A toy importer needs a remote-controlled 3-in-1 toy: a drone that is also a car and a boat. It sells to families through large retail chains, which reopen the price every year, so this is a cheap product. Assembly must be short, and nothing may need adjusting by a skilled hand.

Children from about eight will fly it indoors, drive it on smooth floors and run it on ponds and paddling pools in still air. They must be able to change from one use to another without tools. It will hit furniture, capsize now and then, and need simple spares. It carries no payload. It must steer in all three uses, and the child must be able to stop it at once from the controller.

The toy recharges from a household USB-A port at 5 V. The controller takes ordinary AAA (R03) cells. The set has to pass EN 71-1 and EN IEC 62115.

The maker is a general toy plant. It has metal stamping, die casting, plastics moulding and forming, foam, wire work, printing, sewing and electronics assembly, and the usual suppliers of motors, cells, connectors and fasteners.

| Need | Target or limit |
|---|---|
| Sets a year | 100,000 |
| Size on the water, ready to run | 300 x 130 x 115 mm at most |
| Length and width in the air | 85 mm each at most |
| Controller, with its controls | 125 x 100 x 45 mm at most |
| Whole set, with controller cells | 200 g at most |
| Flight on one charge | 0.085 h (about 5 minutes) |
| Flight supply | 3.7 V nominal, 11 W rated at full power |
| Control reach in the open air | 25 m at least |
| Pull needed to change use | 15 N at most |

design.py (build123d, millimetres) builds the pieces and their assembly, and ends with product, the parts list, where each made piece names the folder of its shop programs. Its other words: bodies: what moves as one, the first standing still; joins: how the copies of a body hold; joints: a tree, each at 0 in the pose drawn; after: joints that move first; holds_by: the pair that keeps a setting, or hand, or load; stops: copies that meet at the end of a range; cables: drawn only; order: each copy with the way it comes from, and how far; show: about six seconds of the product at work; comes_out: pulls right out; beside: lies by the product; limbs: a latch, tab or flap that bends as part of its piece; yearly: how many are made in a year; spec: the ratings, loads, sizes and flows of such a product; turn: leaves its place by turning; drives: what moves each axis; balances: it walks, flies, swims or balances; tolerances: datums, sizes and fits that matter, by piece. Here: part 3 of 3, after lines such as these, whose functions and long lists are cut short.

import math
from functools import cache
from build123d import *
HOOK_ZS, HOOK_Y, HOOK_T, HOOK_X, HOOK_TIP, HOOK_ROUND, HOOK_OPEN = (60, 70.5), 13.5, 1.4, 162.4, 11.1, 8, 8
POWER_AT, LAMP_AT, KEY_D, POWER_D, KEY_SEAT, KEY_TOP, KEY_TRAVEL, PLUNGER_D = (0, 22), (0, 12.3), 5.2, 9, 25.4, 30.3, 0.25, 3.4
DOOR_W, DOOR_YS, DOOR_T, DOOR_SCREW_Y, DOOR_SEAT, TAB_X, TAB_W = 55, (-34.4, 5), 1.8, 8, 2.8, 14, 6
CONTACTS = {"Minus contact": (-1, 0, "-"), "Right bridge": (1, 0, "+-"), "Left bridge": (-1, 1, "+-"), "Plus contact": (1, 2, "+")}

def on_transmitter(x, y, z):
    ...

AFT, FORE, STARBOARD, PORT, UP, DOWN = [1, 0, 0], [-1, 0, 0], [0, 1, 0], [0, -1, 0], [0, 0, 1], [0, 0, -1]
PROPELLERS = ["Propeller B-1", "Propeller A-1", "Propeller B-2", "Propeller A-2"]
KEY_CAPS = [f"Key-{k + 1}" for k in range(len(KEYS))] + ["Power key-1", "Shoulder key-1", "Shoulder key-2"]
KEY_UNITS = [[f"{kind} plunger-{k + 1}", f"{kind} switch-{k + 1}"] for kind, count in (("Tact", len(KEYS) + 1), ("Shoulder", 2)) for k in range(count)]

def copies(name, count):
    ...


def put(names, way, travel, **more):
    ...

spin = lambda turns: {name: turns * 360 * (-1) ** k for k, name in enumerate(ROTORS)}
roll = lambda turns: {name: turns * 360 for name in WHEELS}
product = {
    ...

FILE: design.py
    "order": [
        {"put": ["Hull-1"]},
        {"group": "car", "steps": [
            {"put": ["Chassis-1"]},
            {"group": "rear axle", "steps": [{"put": ["Axle-1"]}, put("Free wheel-2", STARBOARD, 70)]}, put("@rear axle", PORT, 95), put("Free wheel-4", STARBOARD, 35), put("Axle cap-2", STARBOARD, 30),
            {"group": "castor", "steps": [{"put": ["Castor axle-1"]}, *[put(name, STARBOARD, 25) for name in ("Free wheel-1", "Castor-1", "Free wheel-3", "Axle cap-1")]]},
            put("@castor", DOWN, 15), put("Pin-1", UP, 20), put("Car shell-1", UP, 30)]},
        put("@car", UP, 30),
        {"group": "drone", "steps": [
            {"put": ["Upper body-1"]},
            *[put([f"Motor-{k}", f"Motor rotor-{k}"], AFT, 20) for k in range(1, 5)],
            {"group": "flight board", "steps": [{"put": ["Flight board-1"]}, put(["Slide switch-1", "Switch slider-1"], FORE, 5), put(["Cell socket-1", "Charge socket-1"], AFT, 5)]},
            put("@flight board", AFT, 20),
            {"group": "lower body", "steps": [{"put": ["Lower body-1"]}, put("Barometer foam-1", FORE, 10)]},
            put("@lower body", AFT, 20), put(copies("Body screw", 4), AFT, 22), {"put": ["Cell plug-1"], "path": [[0, 0, 4.3], [20, 0, 0]]}, put("Cell-1", AFT, 15),
            {"group": "cell cover", "steps": [{"put": ["Cell cover-1"]}, put("Cell foam-1", FORE, 10)]}, put("@cell cover", AFT, 15), put(copies("Cover screw", 2), AFT, 12),
            put("Guard-1", AFT, 35), put(PROPELLERS, FORE, 10), put("Cage-1", FORE, 15)]},
        {"group": "air unit", "steps": [{"put": ["Cradle-1"]}, put("@drone", FORE, 40)]},
        put("@air unit", UP, 45),
        {"group": "transmitter", "steps": [
            {"put": ["Transmitter back-1"]}, put([f"{name}-1" for name in CONTACTS], DOWN, 20),
            {"group": "transmitter board", "steps": [
                {"put": ["Transmitter board-1"]}, put("Lamp-1", UP, 20),
                *[put(unit[::-1], UP, 20) for unit in KEY_UNITS], *[put([f"Stick unit-{k}", f"Stick lever-{k}"], UP, 20) for k in (1, 2)]]},
            put("@transmitter board", UP, 20), put(copies("Board screw", 4), UP, 30), put(copies("Stick dome", 2), UP, 20),
            # The front lies on its face while its keys are dropped in and the back is closed over them
            {"group": "front", "steps": [{"put": ["Transmitter front-1"]}, put(KEY_CAPS, DOWN, 20)]},
            put("@front", UP, 30), put(copies("Case screw", 4), DOWN, 25), put(copies("Stick knob", 2), UP, 10), *[put(name, DOWN, 15) for name in copies("AAA cell", 3)],
            {"put": ["Battery door-1"], "turn": {"at": on_transmitter(0, DOOR_YS[0], 0.3), "axis": FORE, "angle": 20}, "path": [[0, 2.35, -0.85], [0, 0, -10]]}, put("Door screw-1", DOWN, 10)]},
        put("@transmitter", UP, 20),
        put(["Propeller A-3", "Propeller A-4", "Propeller B-3", "Propeller B-4"], UP, 10), put(["Charger-1", "USB plug-1"], UP, 10), put(["Charger plug-1", "Plug sleeve-1"], UP, 10),
    ],
    "show": [
        {"move": {"power key": KEY_TRAVEL, "left stick.tilt": 20, **spin(3)}, "seconds": 1.2, "steady": True},
        {"move": {"power key": 0, "right stick.lean": 20, "car lift": 40, **spin(6)}, "seconds": 1, "steady": True},
        {"move": {**roll(2), "castor": 35, "right stick.lean": -20, **spin(9)}, "seconds": 1, "steady": True},
        {"move": {"cradle catch": 6, "castor": 0, "right stick.lean": 0}, "seconds": 0.2},
        {"move": {"cradle lift": 45}, "seconds": 0.6},
        {"move": {"cradle catch": 0, "port hook": HOOK_OPEN, "starboard hook": HOOK_OPEN}, "seconds": 0.3},
        {"move": {"take-off.slide": 70}, "seconds": 0.7},
        {"move": {"take-off.turn": 90, "port hook": 0, "starboard hook": 0, **spin(12)}, "seconds": 0.8},
        {"move": {"take-off.turn": 80, "right stick.tilt": 20, **spin(16)}, "seconds": 1, "steady": True},
    ],
    "beside": ["Transmitter back-1", "Charger-1", "USB plug-1", "Charger plug-1", "Plug sleeve-1", "Propeller A-3", "Propeller A-4", "Propeller B-3", "Propeller B-4"],
    "spec": {"grams": 180, "volts": 3.7, "watts": 11, "run_hours": 0.085},
}
